**Background**

Home brewers move beer, wine and cider from a fermenter into bottles or a second vessel. Sucking on a hose is unhygienic, and tipping the vessel stirs up the sediment. We want a hand-primed siphon, complete with hose and a shutoff at the outlet. It is a cheap product for home-brew shops, so cost matters a great deal. Volume is 50,000 a year.

We are a plastics housewares firm with moulding, extrusion, rubber pressing, welding, bonding, light machining and assembly. Suppliers offer springs, turned parts, glass, fasteners and stock hose.

**Goals**

- Run within three strokes when the liquid is 300 mm deep.
- Pass 2.5 litres a minute with 1 m between liquid level and outlet.
- Leave a 12 mm layer of sediment alone, and strand no more than 25 mm of liquid.
- Reach an outlet point 500 mm below the fermenter's base, and enter a 16 mm bottle mouth by at least 20 mm.
- Throttle and shut with one hand (under 0.5 N·m if it turns), hold the setting, and seal against 1.5 m of head.
- Pump with no more than 15 N, and survive a 30 N push with the outlet shut.
- Let the user see the liquid.
- Come apart without tools, so that every wetted piece can be cleaned.

**Constraints**

- What goes into the vessel must pass a 26 mm neck.
- Reach the floor of vessels 380 mm deep and still be held from above.
- Stow within 500 mm, hose coiled.
- Weigh no more than 200 g complete.
- Take the common home-brew hose, 8 mm bore and 11 mm outside, so that users can replace it.
- Serve liquids up to a density of 1.10, from 0 to 40 °C.
- Survive a 1 m fall onto a hard floor without cracking.
- Meet food-contact rules (EU 1935/2004).

---

**What the brief comes down to**

The neck sets the width, the vessel sets the length, and the hand sets the load. A 30 N push on an 18 mm bore (254 mm²) gives 0.12 MPa, or 1.2 bar. Standing head is only 0.16 bar, at a density of 1.10.

**Getting a pump through a 26 mm neck**

1. *The outlet runs up through the piston.* A pump barrel with a separate 10 mm riser beside it must share 26 mm. That leaves a barrel of about 15 mm with a 12 mm bore, which gives 113 mm² × 250 mm = 28 ml from liquid 300 mm deep. Filling the line past its crest takes about 31 ml, so one stroke would not start it, and holding the line between strokes would take a second valve. A squeeze bulb in the hose needs two valves and is hard to brush inside. A hollow plunger needs one valve and one barrel.

2. *The barrel is 21 mm outside and 18 mm in the bore.* The 24 mm foot round it leaves 1 mm a side in the neck. The barrel is 410 mm long, and cap to collar rim measures 440 mm, so 60 mm stands above a 380 mm vessel. It is clear acrylic, which takes cement. Stainless tubes of the same bores with 0.5 mm walls would weigh about 128 g against 64 g, taking the siphon to some 213 g, and would hide the liquid.

3. *The inner tube is copolyester, 10 × 7 mm, 375 mm long.* With both ends free to tilt, and 400 mm from the seal to the hand on the elbow, it buckles at π² × 1,450 × 373 / 400² = 33 N, just above the 30 N push. An 8 mm bore would give 26 N and fail. Acrylic is stiffer but brittle, and this slender piece is pulled out and handled at every wash.

4. *The elbow's arm is the lower stop.* It lands on the collar with the piston 25 mm above the barrel's lower end. There is no upper stop, so the plunger lifts out for washing. The travel is 375 mm.

**Sealing a bore that varies**

5. *A silicone cup seal, lip down.* An extruded bore varies by about ±0.2 mm. The lip is 18.8 mm when free, and pressure on the downstroke spreads it. The ABS hub seats the seal on a 14.3 mm shoulder under a 17 mm flange.

6. *A funnel collar.* Its 19 mm throat leads the lip into the barrel's 19.2 mm countersunk mouth. The collar also vents the space above the piston.

**A foot valve without a spring**

7. *A finned poppet on a 45 degree seat.* A loose ball of the same 5.5 mm radius would leave (12.7 − 11) / 2 = 0.85 mm round it, and would plug the 10 mm bore of the ring that stops it. The poppet's 9 mm head leaves 1.9 mm, and its fins meet the ring instead. It lifts 3.5 mm. Acetal, at a density of 1.41, sinks in the heaviest wort; PP would float.

**Leaving the lees behind**

8. *A closed cup under the foot.* An open tube end draws from the floor. The cup admits liquid only over its rim, 16.5 mm up, through a 2.5 mm gap. The passage inside narrows to 1.65 mm, less than the gap round the poppet, so what gets in can get through. The cup snaps over three ribs and pulls off.

**Shutting off at the outlet**

9. *A two-piece taper tap.* A pinch clamp is cheaper, but the soft hose takes a set under it. A ball valve needs a ball, seats and a stem. Here a stiff PP plug stretches a soft LDPE housing by 0.24 mm on the diameter and seals directly on it. Two hooked fingers hold it in; a twisting pull takes it out.

10. *A 10.5 mm spout.* It reaches 38 mm beyond the housing and 30 mm beyond the wings of the open tap, into the bottle.

11. *Bought hose, 8 × 11 mm soft PVC, 1,150 mm long.* Barb crests of 9.6 mm and more stretch it by a fifth or more, so it needs no clamps. Its plasticiser cracks ABS, so the elbow is rigid PVC, which also takes cement.

**Making 50,000 a year**

- Barrel, inner tube: extruded, sized and sawn; the barrel's mouth is countersunk.
- Collar, poppet, retainer, sediment cap: injection moulded, straight pull. The cap's bead strips off its core.
- Foot: injection moulded, with slides for the barbs and one core for the whole seat.
- Piston hub: injection moulded; slides form only the groove below the seal's seat.
- Elbow: injection moulded over two cores that draw out first.
- Tap body, tap plug: injection moulded, with the tapers free of seams and slides for the cross passages.
- Piston seal: compression moulded, with partings clear of the sealing faces.
- Collar, foot and hub are ABS because they are cemented; the retainer is ABS too. Cap and plug are PP.
- Cement sockets and most moulded walls have 0.6 degrees of draft.

**Putting it together**

1. Drop the poppet into the foot and lay the retainer over it.
2. Cement in the barrel; check that the poppet rattles.
3. Cement on the collar and snap on the cap.
4. Stretch the seal onto the hub, then cement hub and elbow to the inner tube.
5. Wet the seal and slide the plunger in.
6. Warm the hose's ends and push one onto the elbow.
7. Grease the plug, press it into the tap body, and push the tap into the hose.
8. Leak-test with air.

**Verdict on each target**

Two changes called for below are not yet in the model: it still has the tap housing's wall unthinned and the foot bonded to the barrel.

- Three strokes: to be tested. Liquid 300 mm deep gives 254 mm² × 250 mm = 64 ml a stroke against about 31 ml needed. The hollow piston has no valve, so air can return through an open tap, and I count only on the barrel filling to the outside level. Shallow vessels will prime poorly.
- 2.5 litres a minute: to be tested; estimated at 2.9, with a narrowest bore of 6.1 mm.
- Sediment: to be tested; the inlet of an upright siphon starts 4.5 mm above a 12 mm layer, but a lean lowers one side, and a fast flow may lift some.
- Stranded liquid: to be tested; about 19 mm when upright, the top of the inlet, but more if the siphon leans or a fast flow draws air early.
- Outlet 500 mm below the base: met only with the plunger down, as it stands while the liquid runs, at about 595 mm (1,112 free hose + 78 tap − 445 up to the elbow − 150 over the rim). Drawing the plunger up 250 mm to prime takes as much off, so the tap has to be held higher during the stroke. From a high worktop, a vessel on the floor still needs a stool.
- Bottle mouth: met, 10.5 mm wide and 30 mm deep, where the open tap's wings meet the bottle.
- Tap torque: missed at the tight end. A new greased tap takes 0.1 × 450 N × 9.1 mm = 0.41 N·m at nominal sizes, but about 0.65 N·m at the tightest fit. Washed free of grease, a tight tap stays near 0.5 N·m even after the LDPE relaxes. A looser fit risks leaks, so before release the housing's wall round the plug must be thinned instead, until the tightest fit turns under 0.5 N·m even when washed free of grease. How thin has to be worked out, and the loosest fit, which will then grip less, tested for leaks.
- Tap sealing, holding its setting and working with one hand: to be tested.
- 15 N pumping: to be tested; the seal's drag is estimated at 7 N, and the liquid's resistance adds to it.
- 30 N push: to be tested; the tube's buckling margin is only about a tenth while the elbow is free to tilt. Before release it must be worked out with the copolyester's stiffness at 40 °C, and the tube made stouter if it falls short.
- Visible liquid: met; barrel, inner tube and hose are clear.
- Cleaning without tools: missed at the foot valve. Plunger, cap and plug come out, but the foot is bonded. The poppet is rinsed by pumping and brushed through the 10 mm ring. That falls short, so before release the foot must be made to come off the barrel by hand, on a seal and a catch that withstand the 30 N push and still pass the neck; both have to be worked out, and they add cost.
- 26 mm neck: met, 24 mm.
- 380 mm vessel: met, 440 mm.
- Stowing within 500 mm: met, about 452 mm with the plunger down.
- 200 g: met, about 149 g (barrel 45, inner tube 19, hose 63, mouldings 22).
- Standard hose: met, 8 × 11 mm on both barbs.
- Density 1.10: met by the acetal poppet, which sinks at 1.41.
- 0 to 40 °C: to be tested, chiefly the hose's grip when warm.
- 1 m fall: to be tested. The inner tube may keep a slight bend; the acrylic barrel is the likelier piece to crack, and if it does, it must change to a tougher clear plastic.
- Food contact: food grades throughout; migration to be tested.
- Cost: not costed; pieces, tooling and assembly have to be priced at 50,000 a year, with the foot's new seal and catch.

design.py (build123d, millimetres) builds the pieces and their assembly, and ends with product, the parts list, where each made piece names the folder of its shop programs. Its other words: bodies: what moves as one, the first standing still; joins: how the copies of a body hold; joints: a tree, each at 0 in the pose drawn; holds_by: the pair that keeps a setting, or hand, or load; flexible: thin and springy; stops: copies that meet at the end of a range; order: each copy with the way it comes from, and how far; show: about six seconds of the product at work; stands: false if it is held, hung or bolted down; comes_out: pulls right out; yearly: how many are made in a year; spec: the ratings, loads, sizes and flows of such a product; tolerances: datums, sizes and fits that matter, by piece.

FILE: design.py
"""Auto siphon, 44 cm: a barrel with a foot valve, a hollow plunger, a hose and a plug tap."""

from math import radians, sqrt, tan

from build123d import *


RISER = 440
DRAFT_ANGLE = 0.6  # on bores and walls, a side
DRAFT = tan(radians(DRAFT_ANGLE))
EDGE_R = 0.6
INSIDE_R = 0.8  # in moulded corners
SOCKET_GRIP = 0.02  # a side: each cement socket closes on its tube at the floor

# Extruded tubes
BARREL_D, BARREL_BORE, BARREL_L = 21, 18, 410
BARREL_MOUTH = 19.2  # countersunk, to lead the seal's lip in
TUBE_D, TUBE_L = 10, 375
TUBE_BORE = 7

# Collar
COLLAR_D, COLLAR_H, COLLAR_WAIST_D, COLLAR_FLARE_D = 24, 18.5, 24.8, 26.5
RIM_D, RIM_H, FUNNEL_D = 28, 2, 24.5
FUNNEL_THROAT, FUNNEL_LAND = 19, 0.6  # wider than the fitted seal, narrower than the barrel's mouth

# Foot; its origin is the shoulder that the barrel stands on
FOOT_D, FOOT_H = 24, 11
FOOT_SOCKET = 8
NECK_D, NECK_WALL, NECK_END = 15.6, 1.3, -15.5
THROAT_D, THROAT_Z = 7, -14.5  # lower edge of the 45 degree seat
RIBS, RIB_T, RIB_PLAY, RIB_LEAD = 3, 1.2, 0.05, 0.6

# Poppet and retainer
POPPET_D, POPPET_BALL_R, LIFT = 9, 5.5, 3.5
POPPET_NOSE, POPPET_RIM, POPPET_ROOF = -0.5, 1.8, 2.4  # heights over the throat's edge
FINS, FIN_T, FIN_FOOT, FIN_PLAY = 3, 1.2, 3.2, 0.2
RETAINER_D, RETAINER_BORE, RETAINER_T, RETAINER_PLAY = 19.4, 10, 1.3, 0.1
GATE_FLAT = 0.6  # on the retainer's rim: keeps the gate's stub off the foot

# Sediment cap
CAP_D, CAP_H, CAP_DOME, CAP_KNEE_R, INLET_GAP = 21.5, 16.5, 4, 1, 2.5
CAP_WALL, CAP_FLOOR = 1, 1.5
LEDGE_R, LEDGE_Z, LEDGE_TOP = 6.5, 3.1, 5  # the cone that the foot's ribs stand on
CAP_BEAD, CAP_BEAD_Z, CAP_RAMP, CAP_LAND = 0.35, 14.9, 1.2, 0.4  # snaps over the ribs, and lets go on a 16 degree ramp

# Piston; its origin is the tube's lower end
HUB_H, FLANGE_D, FLANGE_T, STUB_D = 10, 17, 1.5, 12.5
HUB_SOCKET, GROOVE_D, GROOVE_W, HUB_BEAD_D, HUB_BEAD_LAND = 8, 12.2, 3, 14.2, 0.5
SHOULDER_D, SHOULDER_L = 14.3, 1.4  # the seal's seat under the flange; wider than the bead, so it moulds without a seam
KEEPER_PLAY = 0.1  # round the rib that keeps the seal in the groove
SEAL_D, SEAL_H = 16.6, 5.7  # free; stretched onto the hub it grows to the flange's size
LIP_D, LIP_T, LIP_LAND, SEAL_STRETCH = 18.8, 1.1, 0.5, 0.5  # free sizes, in silicone of 70 Shore A

# Elbow; its origin is where the two axes meet
ELBOW_D, ELBOW_LEG, ELBOW_ARM, ELBOW_CROWN = 13, 33, 37.5, 5.4
ELBOW_SOCKET, ELBOW_BORE, CROWN_WALL = 12, 9, 1.8
ELBOW_Z = 503.5

# Barbs for 8 x 11 mm PVC hose: the nose enters its bore, and each crest is a step larger than the one before
STEM_D, BARB_PITCH, BARB_RAMP, ELBOW_BARBS, TAP_BARBS = 10.5, 5, 3, 3, 4
BARB_CREST, BARB_STEP, BARB_DEPTH, BARB_LAND, BARB_ROOT_R = 9.6, 0.4, 0.4, 0.5, 0.3  # under the hose
NOSE_D, NOSE_L = 7.8, 1.2
HOSE_STOP_D, HOSE_STOP_FACE_D, HOSE_STOP_L = 13, 12, 3  # the ridge that ends the tap's barb
PORT_D, PORT_DRAFT = 6.8, tan(radians(0.5))  # at each mouth

# Tap, a two-piece taper cock; its origin is where the flow line (x) crosses the plug's axis (z)
TAP_REACH, HOUSING_D, HOUSING_FRONT, HOUSING_BACK, HOUSING_R = 50, 23, 11, -14, 1.2
PLUG_D, MOUTH_D, POCKET_D = 18.5, 19, 14.2
HANDLE_W, HANDLE_H, WING_Z, WING_L, WING_T, WEB_T = 39, 9, 11.5, 12.2, 4, 2.5
PLUG_TAPER, PLUG_GRIP = tan(radians(1)), 0.12  # the plug stretches the soft housing by so much a side
PLUG_LEAD, SEAT_BAND = 0.6, 0.07  # lead-in on the taper's small end; plus or minus on the diameters of plug and seat
SEAT_TOP, SEAT_END, SEAT_SPARE, PLUG_HOLE, DUCT_WALL = 6.5, -6.5, 1, 6.5, 1.1
CATCH_Z, CATCH_D, CATCH_LAND, CATCH_RECESS_D = -12, 16.8, 0.5, 19  # the lip in the housing
FINGER_W, FINGER_PLAY = 7, 0.15  # the plug's two snap fingers
HOOK, HOOK_RAMP, HOOK_LAND = 0.5, 0.05, 0.3  # their bead holds the plug in its taper, and lets go at a firm, twisting pull on the wings
TAP_TURN, LUG_AT, LUG_ARC, LUG_D, LUG_PLAY = 90, -135, 20, 22.8, 0.5  # stop lug, in a notch of the housing's rim

# Hose, 8 x 11 mm soft PVC, drawn with its ends already stretched, and the line that it hangs in
HOSE_D, HOSE_SWELL, HOSE_SPANS = 11, 5, 10
HOSE_BORE = 8
HOSE_ON_ELBOW, HOSE_ON_TAP = 16, 22
HOSE_BITE, HOSE_SAG = 0.2, 0.15  # on and behind each crest
HOSE_LINE = [(-75, -1, 496), (-112, -2, 474), (-145, -1, 432), (-155, 5, 377), (-143, 6, 329), (-112, -2, 294), (-46, -19, 274),
             (23, -20, 304), (55, -1, 380), (34, 17, 452), (-17, 22, 495), (-75, 19, 499), (-112, 15, 473), (-137, 10, 429),
             (-142, -2, 378), (-140, -7, 330), (-127, -9, 253), (-112, -11, 190)]
TAP_AT, TAP_SWING, TAP_TIP, TAP_ROLL = (-90, -26, 112), 15.5, 12, 35

# Worked-out heights and radii
FOOT_Z = CAP_H + INLET_GAP + FOOT_H - FOOT_SOCKET
COLLAR_Z = RISER - COLLAR_H
COLLAR_SOCKET = FOOT_Z + BARREL_L - COLLAR_Z
PISTON_Z = ELBOW_Z - ELBOW_LEG + ELBOW_SOCKET - TUBE_L
GROOVE_TOP = HUB_SOCKET - FLANGE_T
SHOULDER_Z = GROOVE_TOP - SHOULDER_L
CHAMBER_R = NECK_D / 2 - NECK_WALL
SEAT_R = CHAMBER_R + DRAFT * THROAT_Z  # where the seat meets the chamber's wall
POPPET_H = -RETAINER_T - LIFT - THROAT_Z  # above the throat's edge
FIN_R = SEAT_R - FIN_PLAY
HOOK_Z, HOOK_SLOPE = CATCH_Z - HOOK_RAMP, HOOK_RAMP / HOOK
PLUNGE = ELBOW_Z - STEM_D / 2 - RISER  # down, until the elbow's arm meets the collar
DRAW = FOOT_Z + BARREL_L - PISTON_Z - HUB_SOCKET  # up, until the piston reaches the barrel's mouth

TAP_PLACE = Pos(TAP_AT) * Rot(-TAP_TIP, -TAP_SWING, 180 + TAP_ROLL) * Rot(0, 90, 0)
FLOW_WAY, PLUG_WAY = Plane(TAP_PLACE).x_dir, Plane(TAP_PLACE).z_dir


def socket(tube_d, floor, mouth):
    """Wall of a drafted cement socket as (r, z), from its floor to its mouth."""
    r = tube_d / 2 - SOCKET_GRIP
    return [(r, floor), (r + DRAFT * abs(mouth - floor), mouth)]


def barb(tip, count):
    """Outline (x, r) of a hose barb that points along -x, from its nose to its last root."""
    line = [(tip, NOSE_D / 2), (tip + NOSE_L, BARB_CREST / 2 - BARB_DEPTH)]
    for k in range(count):
        x, crest = tip + (k + 1) * BARB_PITCH, (BARB_CREST + k * BARB_STEP) / 2
        line += [(x - BARB_LAND, crest), (x, crest), (x, crest - BARB_DEPTH)]
    return line


def barb_roots(section, line):
    """The corners of a section that lie behind the crests of its barb."""
    return [section.vertices().sort_by_distance((*root, 0))[0] for root in line[4::3]]


def cap_bore(z):
    """Inside radius of the sediment cap at height z."""
    return CAP_D / 2 - CAP_WALL - DRAFT * (CAP_H - z)


def rib_edge():
    """Outer edge (r, z) of the foot's ribs, upward from the barb: relieved for the cap's bead."""
    barb_z = CAP_BEAD_Z - CAP_RAMP
    relief = cap_bore(CAP_BEAD_Z) - CAP_BEAD - RIB_PLAY
    return [(cap_bore(barb_z) - RIB_PLAY, barb_z - FOOT_Z), (relief, CAP_BEAD_Z - FOOT_Z), (relief, FOOT_SOCKET - FOOT_H + 0.5)]


def plug_seat(z):
    """Radius of the tap's tapered bore at z."""
    return PLUG_D / 2 - PLUG_TAPER * (HOUSING_FRONT - z)


def sector(d, arc, foot):
    """A drafted wedge from the wings down to foot that starts at the tap's open stop: the plug's lug, or its notch."""
    with BuildPart() as wedge:
        with BuildSketch(Plane.XY.offset(WING_Z)):
            with BuildLine():
                rim = CenterArc((0, 0), d / 2, LUG_AT - LUG_ARC / 2, arc)
                Polyline(rim @ 1, (0, 0), rim @ 0)
            make_face()
        extrude(amount=foot - WING_Z, taper=DRAFT_ANGLE)
    return wedge.part


def port(mouth, d=PORT_D):
    """A drafted passage along x, from its mouth to the origin."""
    with BuildPart() as passage:
        with BuildSketch():
            Polygon((0, 0), (mouth, 0), (mouth, d / 2), (0, d / 2 - PORT_DRAFT * abs(mouth)), align=None)
        revolve(axis=Axis.X)
    return passage.part


def make_barrel():
    with BuildPart() as barrel:
        with BuildSketch():
            Circle(BARREL_D / 2)
            Circle(BARREL_BORE / 2, mode=Mode.SUBTRACT)
        extrude(amount=BARREL_L)
        chamfer(barrel.edges().group_by(Axis.Z)[-1].sort_by(SortBy.RADIUS)[0], (BARREL_MOUTH - BARREL_BORE) / 2)
    return barrel.part


def make_inner_tube():
    with BuildPart() as tube:
        with BuildSketch():
            Circle(TUBE_D / 2)
            Circle(TUBE_BORE / 2, mode=Mode.SUBTRACT)
        extrude(amount=TUBE_L)
    return tube.part


def make_collar():
    """Flared sleeve; its funnel leads the piston's lip into the barrel and vents the room above it."""
    under_rim = COLLAR_H - RIM_H
    waist = (COLLAR_WAIST_D / 2, COLLAR_H / 2)
    with BuildPart() as collar:
        with BuildSketch(Plane.XZ):
            with BuildLine():
                wall = Polyline((FUNNEL_D / 2, COLLAR_H), (FUNNEL_THROAT / 2, COLLAR_SOCKET + FUNNEL_LAND), (FUNNEL_THROAT / 2, COLLAR_SOCKET),
                                *socket(BARREL_D, COLLAR_SOCKET, 0), (COLLAR_D / 2, 0), waist)
                flare = TangentArc(waist, (COLLAR_FLARE_D / 2, under_rim), tangent=wall % 1)
                crown = ((RIM_D - RIM_H) / 2, COLLAR_H)
                bead = RadiusArc(crown, (RIM_D / 2, COLLAR_H - RIM_H / 2), RIM_H / 2)
                TangentArc(bead @ 1, flare @ 1, tangent=(0, -1))
                Line(crown, wall @ 0)
            make_face()
        revolve(axis=Axis.Z)
    return collar.part


def make_foot():
    """Socket for the barrel, valve chamber with its seat, and three barbed ribs that carry the cap."""
    under = FOOT_SOCKET - FOOT_H
    seat_top, recess_r = THROAT_Z + SEAT_R - THROAT_D / 2, RETAINER_D / 2 + RETAINER_PLAY
    tip_r = THROAT_D / 2 + NECK_WALL
    rib_end, rib_tip = LEDGE_Z - FOOT_Z, cap_bore(LEDGE_TOP) - RIB_LEAD
    ledge_slope = (LEDGE_TOP - LEDGE_Z) / (cap_bore(LEDGE_TOP) - LEDGE_R)
    with BuildPart() as foot:
        with BuildSketch(Plane.XZ) as section:
            Polygon((THROAT_D / 2, NECK_END), (tip_r, NECK_END), (SEAT_R + NECK_WALL, NECK_END + 3), (NECK_D / 2, under),
                    (FOOT_D / 2 - DRAFT * FOOT_H, under), (FOOT_D / 2, FOOT_SOCKET), *socket(BARREL_D, 0, FOOT_SOCKET)[::-1],
                    (recess_r, 0), (recess_r, -RETAINER_T), (CHAMBER_R, -RETAINER_T),
                    (SEAT_R, seat_top), (THROAT_D / 2, THROAT_Z), align=None)
            fillet(section.vertices().filter_by_position(Axis.Y, under - 0.1, under + 0.1), INSIDE_R)
        revolve(axis=Axis.Z)
        with BuildPart(mode=Mode.PRIVATE) as ribs:
            with BuildSketch(Plane.XZ):
                Polygon((CHAMBER_R + 0.5, under + 0.5), (CHAMBER_R + 0.5, seat_top - 1), (tip_r, NECK_END + 0.5), (LEDGE_R, rib_end),
                        (rib_tip, rib_end + ledge_slope * (rib_tip - LEDGE_R)),
                        (cap_bore(LEDGE_TOP + CAP_RAMP) - RIB_PLAY, LEDGE_TOP + CAP_RAMP - FOOT_Z), *rib_edge(), align=None)
            revolve(axis=Axis.Z)
            with BuildSketch(Plane.YZ):
                with Locations((0, rib_end)):
                    Trapezoid(RIB_T + 2 * DRAFT * -rib_end, -rib_end, 90 - DRAFT_ANGLE, rotation=180, align=(Align.CENTER, Align.MAX))
            extrude(amount=FOOT_D / 2, mode=Mode.INTERSECT)
        with PolarLocations(0, RIBS):
            add(ribs.part)
    return foot.part


def make_poppet():
    """Closed head with three guide fins; its ball face seals at any tilt, and its roof sheds yeast. The origin lies in the seat's throat."""
    r, centre = POPPET_D / 2, POPPET_BALL_R * sqrt(2) - THROAT_D / 2
    nose = (sqrt(POPPET_BALL_R**2 - (centre - POPPET_NOSE) ** 2), POPPET_NOSE)
    edge = (r, centre - sqrt(POPPET_BALL_R**2 - r**2))
    with BuildPart() as poppet:
        with BuildSketch(Plane.XZ):  # the fins' outline, clear of the seat
            Polygon((0, 0), (FIN_R - FIN_FOOT, 0), (FIN_R, FIN_FOOT), (FIN_R - DRAFT * (POPPET_H - FIN_FOOT), POPPET_H), (0, POPPET_H), align=None)
        revolve(axis=Axis.Z)
        with BuildSketch():
            with PolarLocations(0, FINS):
                Rectangle(CHAMBER_R, FIN_T, align=(Align.MIN, Align.CENTER))
        extrude(amount=POPPET_H, taper=DRAFT_ANGLE, mode=Mode.INTERSECT)
        with BuildSketch(Plane.XZ):
            with BuildLine():
                RadiusArc(edge, nose, POPPET_BALL_R)
                Polyline(nose, (0, POPPET_NOSE), (0, POPPET_ROOF), (r, POPPET_RIM), edge)
            make_face()
        revolve(axis=Axis.Z)
    return poppet.part


def make_retainer():
    """Plain ring, trapped under the barrel's end. It stops the poppet's fins, and its bore lets a brush through."""
    with BuildPart() as retainer:
        with BuildSketch():
            Circle(RETAINER_D / 2)
            Circle(RETAINER_BORE / 2, mode=Mode.SUBTRACT)
            with Locations((RETAINER_D / 2, 0)):
                Rectangle(2 * GATE_FLAT, RETAINER_D, mode=Mode.SUBTRACT)
        extrude(amount=RETAINER_T)
    return retainer.part


def make_sediment_cap():
    """Domed cup; the foot's ribs stand on its ledge, and its bead snaps over their barbs."""
    knee = (CAP_D / 2 - DRAFT * (CAP_H - CAP_DOME), CAP_DOME)
    crest, bead_foot = cap_bore(CAP_BEAD_Z) - CAP_BEAD, CAP_BEAD_Z - CAP_RAMP
    with BuildPart() as cap:
        with BuildSketch(Plane.XZ) as section:
            with BuildLine():
                TangentArc((0, 0), knee, tangent=(1, 0))
                Polyline(knee, (CAP_D / 2, CAP_H), (cap_bore(CAP_H), CAP_H), (crest, CAP_BEAD_Z + CAP_LAND), (crest, CAP_BEAD_Z),
                         (cap_bore(bead_foot), bead_foot), (cap_bore(LEDGE_TOP), LEDGE_TOP), (LEDGE_R, LEDGE_Z))
                TangentArc((0, CAP_FLOOR), (LEDGE_R, LEDGE_Z), tangent=(1, 0))
                Line((0, CAP_FLOOR), (0, 0))
            make_face()
            fillet(section.vertices().sort_by_distance((*knee, 0))[0], CAP_KNEE_R)
            fillet(section.vertices().sort_by_distance((cap_bore(LEDGE_TOP), LEDGE_TOP, 0))[0], INSIDE_R)
        revolve(axis=Axis.Z)
    return cap.part


def make_piston_hub():
    """Socket for the inner tube. The seal seats on its flange and shoulder, and is kept in the groove behind a ramped bead."""
    bottom, groove_foot = HUB_SOCKET - HUB_H, GROOVE_TOP - GROOVE_W
    with BuildPart() as hub:
        with BuildSketch(Plane.XZ) as section:
            Polygon((TUBE_BORE / 2, bottom), (STUB_D / 2, bottom), (STUB_D / 2 + 0.1, GROOVE_TOP - SEAL_H),
                    (HUB_BEAD_D / 2, groove_foot - HUB_BEAD_LAND), (HUB_BEAD_D / 2, groove_foot), (GROOVE_D / 2, groove_foot),
                    (GROOVE_D / 2, SHOULDER_Z), (SHOULDER_D / 2, SHOULDER_Z), (SHOULDER_D / 2, GROOVE_TOP),
                    (FLANGE_D / 2, GROOVE_TOP), (FLANGE_D / 2 - 0.1, HUB_SOCKET),
                    *socket(TUBE_D, 0, HUB_SOCKET)[::-1], (TUBE_BORE / 2, 0), align=None)
            fillet([section.vertices().group_by(Axis.Y)[k].sort_by(Axis.X)[-1] for k in (0, -1)], EDGE_R)
        revolve(axis=Axis.Z)
    return hub.part


def make_piston_seal():
    """Cup seal at its free size; only the lip touches the barrel, and it points down, so that the pumping stroke spreads it."""
    bore, heel, rib = (SHOULDER_D - SEAL_STRETCH) / 2, SEAL_D / 2, GROOVE_D / 2 + KEEPER_PLAY
    rib_top, rib_foot = -SHOULDER_L - KEEPER_PLAY, KEEPER_PLAY - GROOVE_W
    with BuildPart() as seal:
        with BuildSketch(Plane.XZ):
            Polygon((bore, 0), (heel, 0), (heel, -GROOVE_W), (LIP_D / 2, LIP_LAND - SEAL_H), (LIP_D / 2, -SEAL_H),
                    (LIP_D / 2 - LIP_T, -SEAL_H), (heel - LIP_T, rib_foot), (rib, rib_foot), (rib, rib_top), (bore, rib_top), align=None)
        revolve(axis=Axis.Z)
    return seal.part


def elbow_leg_bore():
    """The tube's socket, and the domed passage above it."""
    floor, r = ELBOW_SOCKET - ELBOW_LEG, ELBOW_BORE / 2
    top = (0, ELBOW_CROWN - CROWN_WALL)
    with BuildPart() as bore:
        with BuildSketch(Plane.XZ):
            with BuildLine():
                wall = Polyline(top, (0, -ELBOW_LEG), *socket(TUBE_D, floor, -ELBOW_LEG)[::-1], (r, floor), (r + DRAFT * floor, 0))
                TangentArc(top, wall @ 1, tangent=(1, 0))
            make_face()
        revolve(axis=Axis.Z)
    return bore.part


def make_elbow():
    r, tail = ELBOW_D / 2, barb(-ELBOW_ARM, ELBOW_BARBS)
    with BuildPart() as elbow:
        with BuildSketch(Plane.XZ) as leg:
            Polygon((0, -ELBOW_LEG), (r, -ELBOW_LEG), (r, ELBOW_CROWN), (0, ELBOW_CROWN), align=None)
            fillet(leg.vertices().group_by(Axis.Y)[-1].sort_by(Axis.X)[-1], r - 0.5)
        revolve(axis=Axis.Z)
        with BuildSketch() as arm:
            Polygon((0, 0), (0, STEM_D / 2), (tail[-1][0] + BARB_RAMP, STEM_D / 2), *tail[::-1], (-ELBOW_ARM, 0), align=None)
            fillet(barb_roots(arm, tail), BARB_ROOT_R)
        revolve(axis=Axis.X)
        add(elbow_leg_bore(), mode=Mode.SUBTRACT)
        add(port(-ELBOW_ARM), mode=Mode.SUBTRACT)
    return elbow.part


def tap_bore():
    """A lead-in, the plug's tapered seat, and the lip that its bead snaps behind."""
    lip, recess, seat_foot = CATCH_D / 2, CATCH_RECESS_D / 2, SEAT_END - SEAT_SPARE
    with BuildPart() as bore:
        with BuildSketch(Plane.XZ):
            Polygon((0, HOUSING_BACK), (recess + 0.1, HOUSING_BACK), (recess, CATCH_Z - (recess - lip) * HOOK_SLOPE), (lip, CATCH_Z),
                    (lip, CATCH_Z + CATCH_LAND), (plug_seat(seat_foot), seat_foot), (plug_seat(SEAT_TOP), SEAT_TOP),
                    (MOUTH_D / 2, HOUSING_FRONT), (0, HOUSING_FRONT), align=None)
        revolve(axis=Axis.Z)
    return bore.part


def make_tap_body():
    r, tail = HOUSING_D / 2, barb(-TAP_REACH, TAP_BARBS)
    face, back = HOSE_ON_TAP - TAP_REACH, HOSE_ON_TAP - TAP_REACH + HOSE_STOP_L
    with BuildPart() as body:
        with BuildSketch(Plane.XZ) as housing:
            Polygon((0, HOUSING_BACK), (r + DRAFT * HOUSING_BACK, HOUSING_BACK), (r, 0), (r - DRAFT * HOUSING_FRONT, HOUSING_FRONT),
                    (0, HOUSING_FRONT), align=None)
            fillet(housing.vertices().group_by(Axis.Y)[0].sort_by(Axis.X)[-1], HOUSING_R)
        revolve(axis=Axis.Z)
        with BuildSketch() as pipe:
            Polygon((TAP_REACH, 0), (TAP_REACH, STEM_D / 2), (back, STEM_D / 2), (back, HOSE_STOP_D / 2), (face, HOSE_STOP_FACE_D / 2),
                    (face, STEM_D / 2), *tail[::-1], (-TAP_REACH, 0), align=None)
            fillet(barb_roots(pipe, tail), BARB_ROOT_R)
            fillet(pipe.vertices().group_by(Axis.X)[-1].sort_by(Axis.Y)[-1], EDGE_R)
        revolve(axis=Axis.X)
        add(tap_bore(), mode=Mode.SUBTRACT)
        add([port(-TAP_REACH), port(TAP_REACH)], mode=Mode.SUBTRACT)
        add(sector(HOUSING_D + 2, TAP_TURN + LUG_ARC, SEAT_TOP), mode=Mode.SUBTRACT)
    return body.part

def make_tap_plug():
    """Hollow taper that seals directly in the housing, with a cross duct, two snap fingers, a stop lug and a winged handle."""
    land = lambda z: (plug_seat(z) + PLUG_GRIP, z)
    hollow = lambda z: (POCKET_D / 2 + DRAFT * abs(z), z)
    neck, crest = CATCH_D / 2 - FINGER_PLAY, CATCH_D / 2 + HOOK
    top, finger_l = WING_Z + HANDLE_H, SEAT_END - HOUSING_BACK
    with BuildPart() as plug:
        add(sector(LUG_D, LUG_ARC, SEAT_TOP + LUG_PLAY))
        with BuildSketch(Plane.XZ):
            Polygon((0, HOUSING_BACK), (neck, HOUSING_BACK), (crest, HOOK_Z - HOOK_LAND), (crest, HOOK_Z),
                    (neck, CATCH_Z + FINGER_PLAY * HOOK_SLOPE), (CATCH_D / 2, SEAT_END), (plug_seat(SEAT_END) - PLUG_GRIP, SEAT_END),
                    land(SEAT_END + PLUG_LEAD), land(WING_Z), (0, WING_Z), align=None)
        revolve(axis=Axis.Z)
        with BuildSketch(Plane.XZ):  # cored from both ends, and open right through to drain
            Polygon((0, HOUSING_BACK), hollow(HOUSING_BACK), hollow(0), hollow(WING_Z), (0, WING_Z), align=None)
        revolve(axis=Axis.Z, mode=Mode.SUBTRACT)
        with BuildSketch(Plane.YZ):  # all of the skirt but the fingers
            with Locations([(way * (FINGER_W + PLUG_D) / 2, SEAT_END) for way in (-1, 1)]):
                Trapezoid(PLUG_D + 2 * DRAFT * finger_l, finger_l, 90 - DRAFT_ANGLE, align=(Align.CENTER, Align.MAX))
        extrude(amount=PLUG_D, both=True, mode=Mode.SUBTRACT)
        with BuildPart():  # duct round the cross hole
            Cylinder(PLUG_HOLE / 2 + DUCT_WALL, PLUG_D, rotation=(0, 90, 0))
            Cylinder(POCKET_D / 2 + DUCT_WALL, PLUG_D, mode=Mode.INTERSECT)
        with BuildSketch(Plane.YZ):  # web
            Polygon((-WEB_T / 2, top), (WEB_T / 2, top), (WEB_T / 2 + DRAFT * top, 0), (-WEB_T / 2 - DRAFT * top, 0), align=None)
        extrude(amount=POCKET_D / 2 + DUCT_WALL, both=True)
        with BuildPart() as wings:
            with BuildSketch(Plane.XY.offset(WING_Z)):
                with PolarLocations((HANDLE_W - WING_L) / 2, 2):
                    RectangleRounded(WING_L, WING_T, 1)
            extrude(amount=HANDLE_H, taper=1)
            fillet(wings.edges().group_by(Axis.Z)[-1], EDGE_R)
        add([port(way * MOUTH_D / 2, PLUG_HOLE) for way in (-1, 1)], mode=Mode.SUBTRACT)
    return plug.part


def hose_end(tip, count, length):
    """The hose where it is stretched over a barb, in the barb's own coordinates; it sinks in behind each crest."""
    inside = [(tip - HOSE_SWELL, HOSE_BORE / 2), (tip + NOSE_L, BARB_CREST / 2 - BARB_DEPTH - HOSE_BITE)]
    for k in range(1, count + 1):
        x, crest = tip + k * BARB_PITCH, (BARB_CREST + (k - 1) * BARB_STEP) / 2 - HOSE_BITE
        inside += [(x, crest), (x + BARB_PITCH / 2, crest - HOSE_SAG) if k < count else (tip + length, crest - HOSE_SAG)]
    with BuildPart() as end:
        with BuildSketch():
            Polygon(*inside, *[(x, r + (HOSE_D - HOSE_BORE) / 2) for x, r in inside[::-1]], align=None)
        revolve(axis=Axis.X)
    return end.part


def make_hose():
    """As it hangs between elbow and tap, in the assembly's coordinates."""
    start = Vector(-ELBOW_ARM - HOSE_SWELL, 0, ELBOW_Z)
    finish = Vector(TAP_AT) - FLOW_WAY * (TAP_REACH + HOSE_SWELL)
    with BuildPart() as hose:
        with BuildLine():
            line = Spline(start, *HOSE_LINE, finish, tangents=[(-1, 0, 0), FLOW_WAY], tangent_scalars=(1, 1), mode=Mode.PRIVATE)
            add([line.trim(k / HOSE_SPANS, (k + 1) / HOSE_SPANS) for k in range(HOSE_SPANS)])
        with BuildSketch(Plane(start, z_dir=(-1, 0, 0))):
            Circle(HOSE_D / 2)
            Circle(HOSE_BORE / 2, mode=Mode.SUBTRACT)
        sweep()
        add(Pos(0, 0, ELBOW_Z) * hose_end(-ELBOW_ARM, ELBOW_BARBS, HOSE_ON_ELBOW))
        add(TAP_PLACE * hose_end(-TAP_REACH, TAP_BARBS, HOSE_ON_TAP))
    return hose.part


if __name__ == "__main__":
    assembly = Compound(children=[
        Pos(0, 0, FOOT_Z) * make_barrel(),  # Barrel-1
        Pos(0, 0, COLLAR_Z) * make_collar(),  # Collar-1
        Pos(0, 0, FOOT_Z) * make_foot(),  # Foot-1
        Pos(0, 0, FOOT_Z + THROAT_Z) * make_poppet(),  # Poppet-1
        Pos(0, 0, FOOT_Z - RETAINER_T) * make_retainer(),  # Retainer-1
        Location() * make_sediment_cap(),  # Sediment cap-1
        Pos(0, 0, PISTON_Z) * make_inner_tube(),  # Inner tube-1
        Pos(0, 0, PISTON_Z) * make_piston_hub(),  # Piston hub-1
        Pos(0, 0, PISTON_Z + GROOVE_TOP) * make_piston_seal(),  # Piston seal-1
        Pos(0, 0, ELBOW_Z) * make_elbow(),  # Elbow-1
        Location() * make_hose(),  # Hose-1
        TAP_PLACE * make_tap_body(),  # Tap body-1
        TAP_PLACE * make_tap_plug(),  # Tap plug-1
    ])

UP, DOWN = [0, 0, 1], [0, 0, -1]
INLET = [0, (NECK_D / 2 + cap_bore(CAP_H) - CAP_BEAD) / 2, CAP_H - 1]
OUTLET = Vector(TAP_AT) + FLOW_WAY * (TAP_REACH - 2)

product = {
    "name": "Auto siphon, 44 cm, with hose and tap",
    "yearly": 50000,
    "pieces": {  # each resin is a food-contact grade, named here by its family
        "Barrel": {"folder": "barrel", "material": "acrylic", "finish": "clear"},
        "Collar": {"folder": "collar", "material": "ABS", "finish": "black plastic"},
        "Foot": {"folder": "foot", "material": "ABS", "finish": "black plastic"},
        "Poppet": {"folder": "poppet", "material": "acetal (POM)", "finish": "black plastic"},
        "Retainer": {"folder": "retainer", "material": "ABS", "finish": "black plastic"},
        "Sediment cap": {"folder": "sediment_cap", "material": "PP", "finish": "black plastic"},
        "Inner tube": {"folder": "inner_tube", "material": "copolyester", "finish": "clear"},  # tough: bends in a fall, and takes solvent cement
        "Piston hub": {"folder": "piston_hub", "material": "ABS", "finish": "black plastic"},
        "Piston seal": {"folder": "piston_seal", "material": "silicone", "finish": "black rubber"},
        "Elbow": {"folder": "elbow", "material": "PVC", "finish": "black plastic"},  # rigid: takes cement, and bears the hose's plasticiser
        "Hose": {"bought": "soft PVC hose 8 x 11, food grade, 1150 long", "material": "soft PVC", "finish": "clear", "flexible": True, "grams": 63},
        "Tap body": {"folder": "tap_body", "material": "LDPE", "finish": "black plastic"},
        "Tap plug": {"folder": "tap_plug", "material": "PP", "finish": "black plastic"},
    },
    "bodies": {
        "barrel": ["Barrel-1", "Collar-1", "Foot-1", "Retainer-1", "Sediment cap-1"],
        "poppet": ["Poppet-1"],
        "plunger": ["Inner tube-1", "Piston hub-1", "Piston seal-1", "Elbow-1", "Hose-1", "Tap body-1"],
        "plug": ["Tap plug-1"],
    },
    "joins": [
        ["Foot-1", "Barrel-1", "glue"],
        ["Collar-1", "Barrel-1", "glue"],
        ["Sediment cap-1", "Foot-1", "snap"],
        ["Piston hub-1", "Inner tube-1", "glue"],
        ["Elbow-1", "Inner tube-1", "glue"],
        ["Hose-1", "Elbow-1", "press"],  # warmed and stretched by a fifth or more over the barbs, with no clamp
        ["Hose-1", "Tap body-1", "press"],  # stretched over the barbs likewise
        ["Tap plug-1", "Tap body-1", "snap"],
    ],
    "joints": [
        # The plunger can also lean in the open collar, until its tube meets the throat
        {"name": "pump", "type": "turn-slide", "on": "barrel", "moves": "plunger", "at": [0, 0, PISTON_Z], "axis": UP,
         "range": [-PLUNGE, DRAW], "comes_out": True, "holds_by": ["Piston seal-1", "Barrel-1"]},
        # The poppet is also free to spin, to no effect
        {"name": "foot valve", "type": "slide", "on": "barrel", "moves": "poppet", "at": [0, 0, FOOT_Z + THROAT_Z], "axis": UP,
         "range": [0, LIFT], "holds_by": "load"},
        {"name": "tap", "type": "hinge", "on": "plunger", "moves": "plug", "at": TAP_AT, "axis": PLUG_WAY,
         "range": [0, TAP_TURN], "holds_by": ["Tap plug-1", "Tap body-1"]},
    ],
    "stops": [
        {"joint": "pump.slide", "at": -PLUNGE, "between": ["Elbow-1", "Collar-1"]},
        {"joint": "foot valve", "at": 0, "between": ["Poppet-1", "Foot-1"]},
        {"joint": "foot valve", "at": LIFT, "between": ["Poppet-1", "Retainer-1"]},
        {"joint": "tap", "at": 0, "between": ["Tap plug-1", "Tap body-1"]},
        {"joint": "tap", "at": TAP_TURN, "between": ["Tap plug-1", "Tap body-1"]},
    ],
    "order": [
        {"put": ["Foot-1"]},
        {"put": ["Poppet-1"], "from": UP, "travel": 30},
        {"put": ["Retainer-1"], "from": UP, "travel": 15},
        {"put": ["Barrel-1"], "from": UP, "travel": 15},
        {"put": ["Collar-1"], "from": UP, "travel": 20},
        {"put": ["Sediment cap-1"], "from": DOWN, "travel": 20},
        {"group": "plunger", "steps": [
            {"put": ["Piston hub-1"]},
            {"put": ["Piston seal-1"], "from": DOWN, "travel": 15},
            {"put": ["Inner tube-1"], "from": UP, "travel": 15},
            {"put": ["Elbow-1"], "from": UP, "travel": 30},
        ]},
        {"put": ["@plunger"], "from": UP, "travel": DRAW + 30},
        {"put": ["Hose-1"], "from": [-1, 0, 0], "travel": 20},
        {"group": "tap", "steps": [
            {"put": ["Tap body-1"]},
            {"put": ["Tap plug-1"], "from": PLUG_WAY, "travel": 30},  # with food-grade grease
        ]},
        {"put": ["@tap"], "from": FLOW_WAY, "travel": 35},
    ],
    "show": [
        {"move": {"pump.slide": 240, "foot valve": LIFT}, "seconds": 1.5},
        {"move": {"foot valve": 0}, "seconds": 0.2},
        {"move": {"pump.slide": -PLUNGE}, "seconds": 1.5},
        {"move": {"foot valve": LIFT}, "seconds": 0.5},
        {"move": {"tap": TAP_TURN, "foot valve": 0}, "seconds": 1},
        {"move": {"tap": 0, "pump.slide": 0}, "seconds": 1.3},
    ],
    "stands": False,
    "tolerances": {  # the tap seals by this fit alone
        "Tap body": {"features": [{"at": [0, plug_seat(0), 0], "size": [-SEAT_BAND, SEAT_BAND]}]},
        "Tap plug": {"features": [{"at": [0, plug_seat(0) + PLUG_GRIP, 0], "size": [-SEAT_BAND, SEAT_BAND]}]},
    },
    "spec": {
        "flows": [
            {"of": "beer", "bar": 0.15, "in": INLET, "out": OUTLET, "bore": 6,
             "open": {"foot valve": LIFT, "tap": 0}, "shut": {"foot valve": LIFT, "tap": TAP_TURN}},
            # The foot valve against backflow; this pressure arises under the piston, at 30 N with the tap shut
            {"of": "beer", "bar": 1.2, "in": OUTLET, "out": INLET, "bore": 6,
             "open": {"foot valve": LIFT}, "shut": {"foot valve": 0}},
        ],
        "loads": [{"on": "Elbow-1", "newtons": 30, "way": DOWN, "at": [0, 0, ELBOW_Z + ELBOW_CROWN]},
                  {"joint": "tap", "newton_metres": 0.5}, {"in": "Barrel-1", "bar": 1.2}],
    },
}
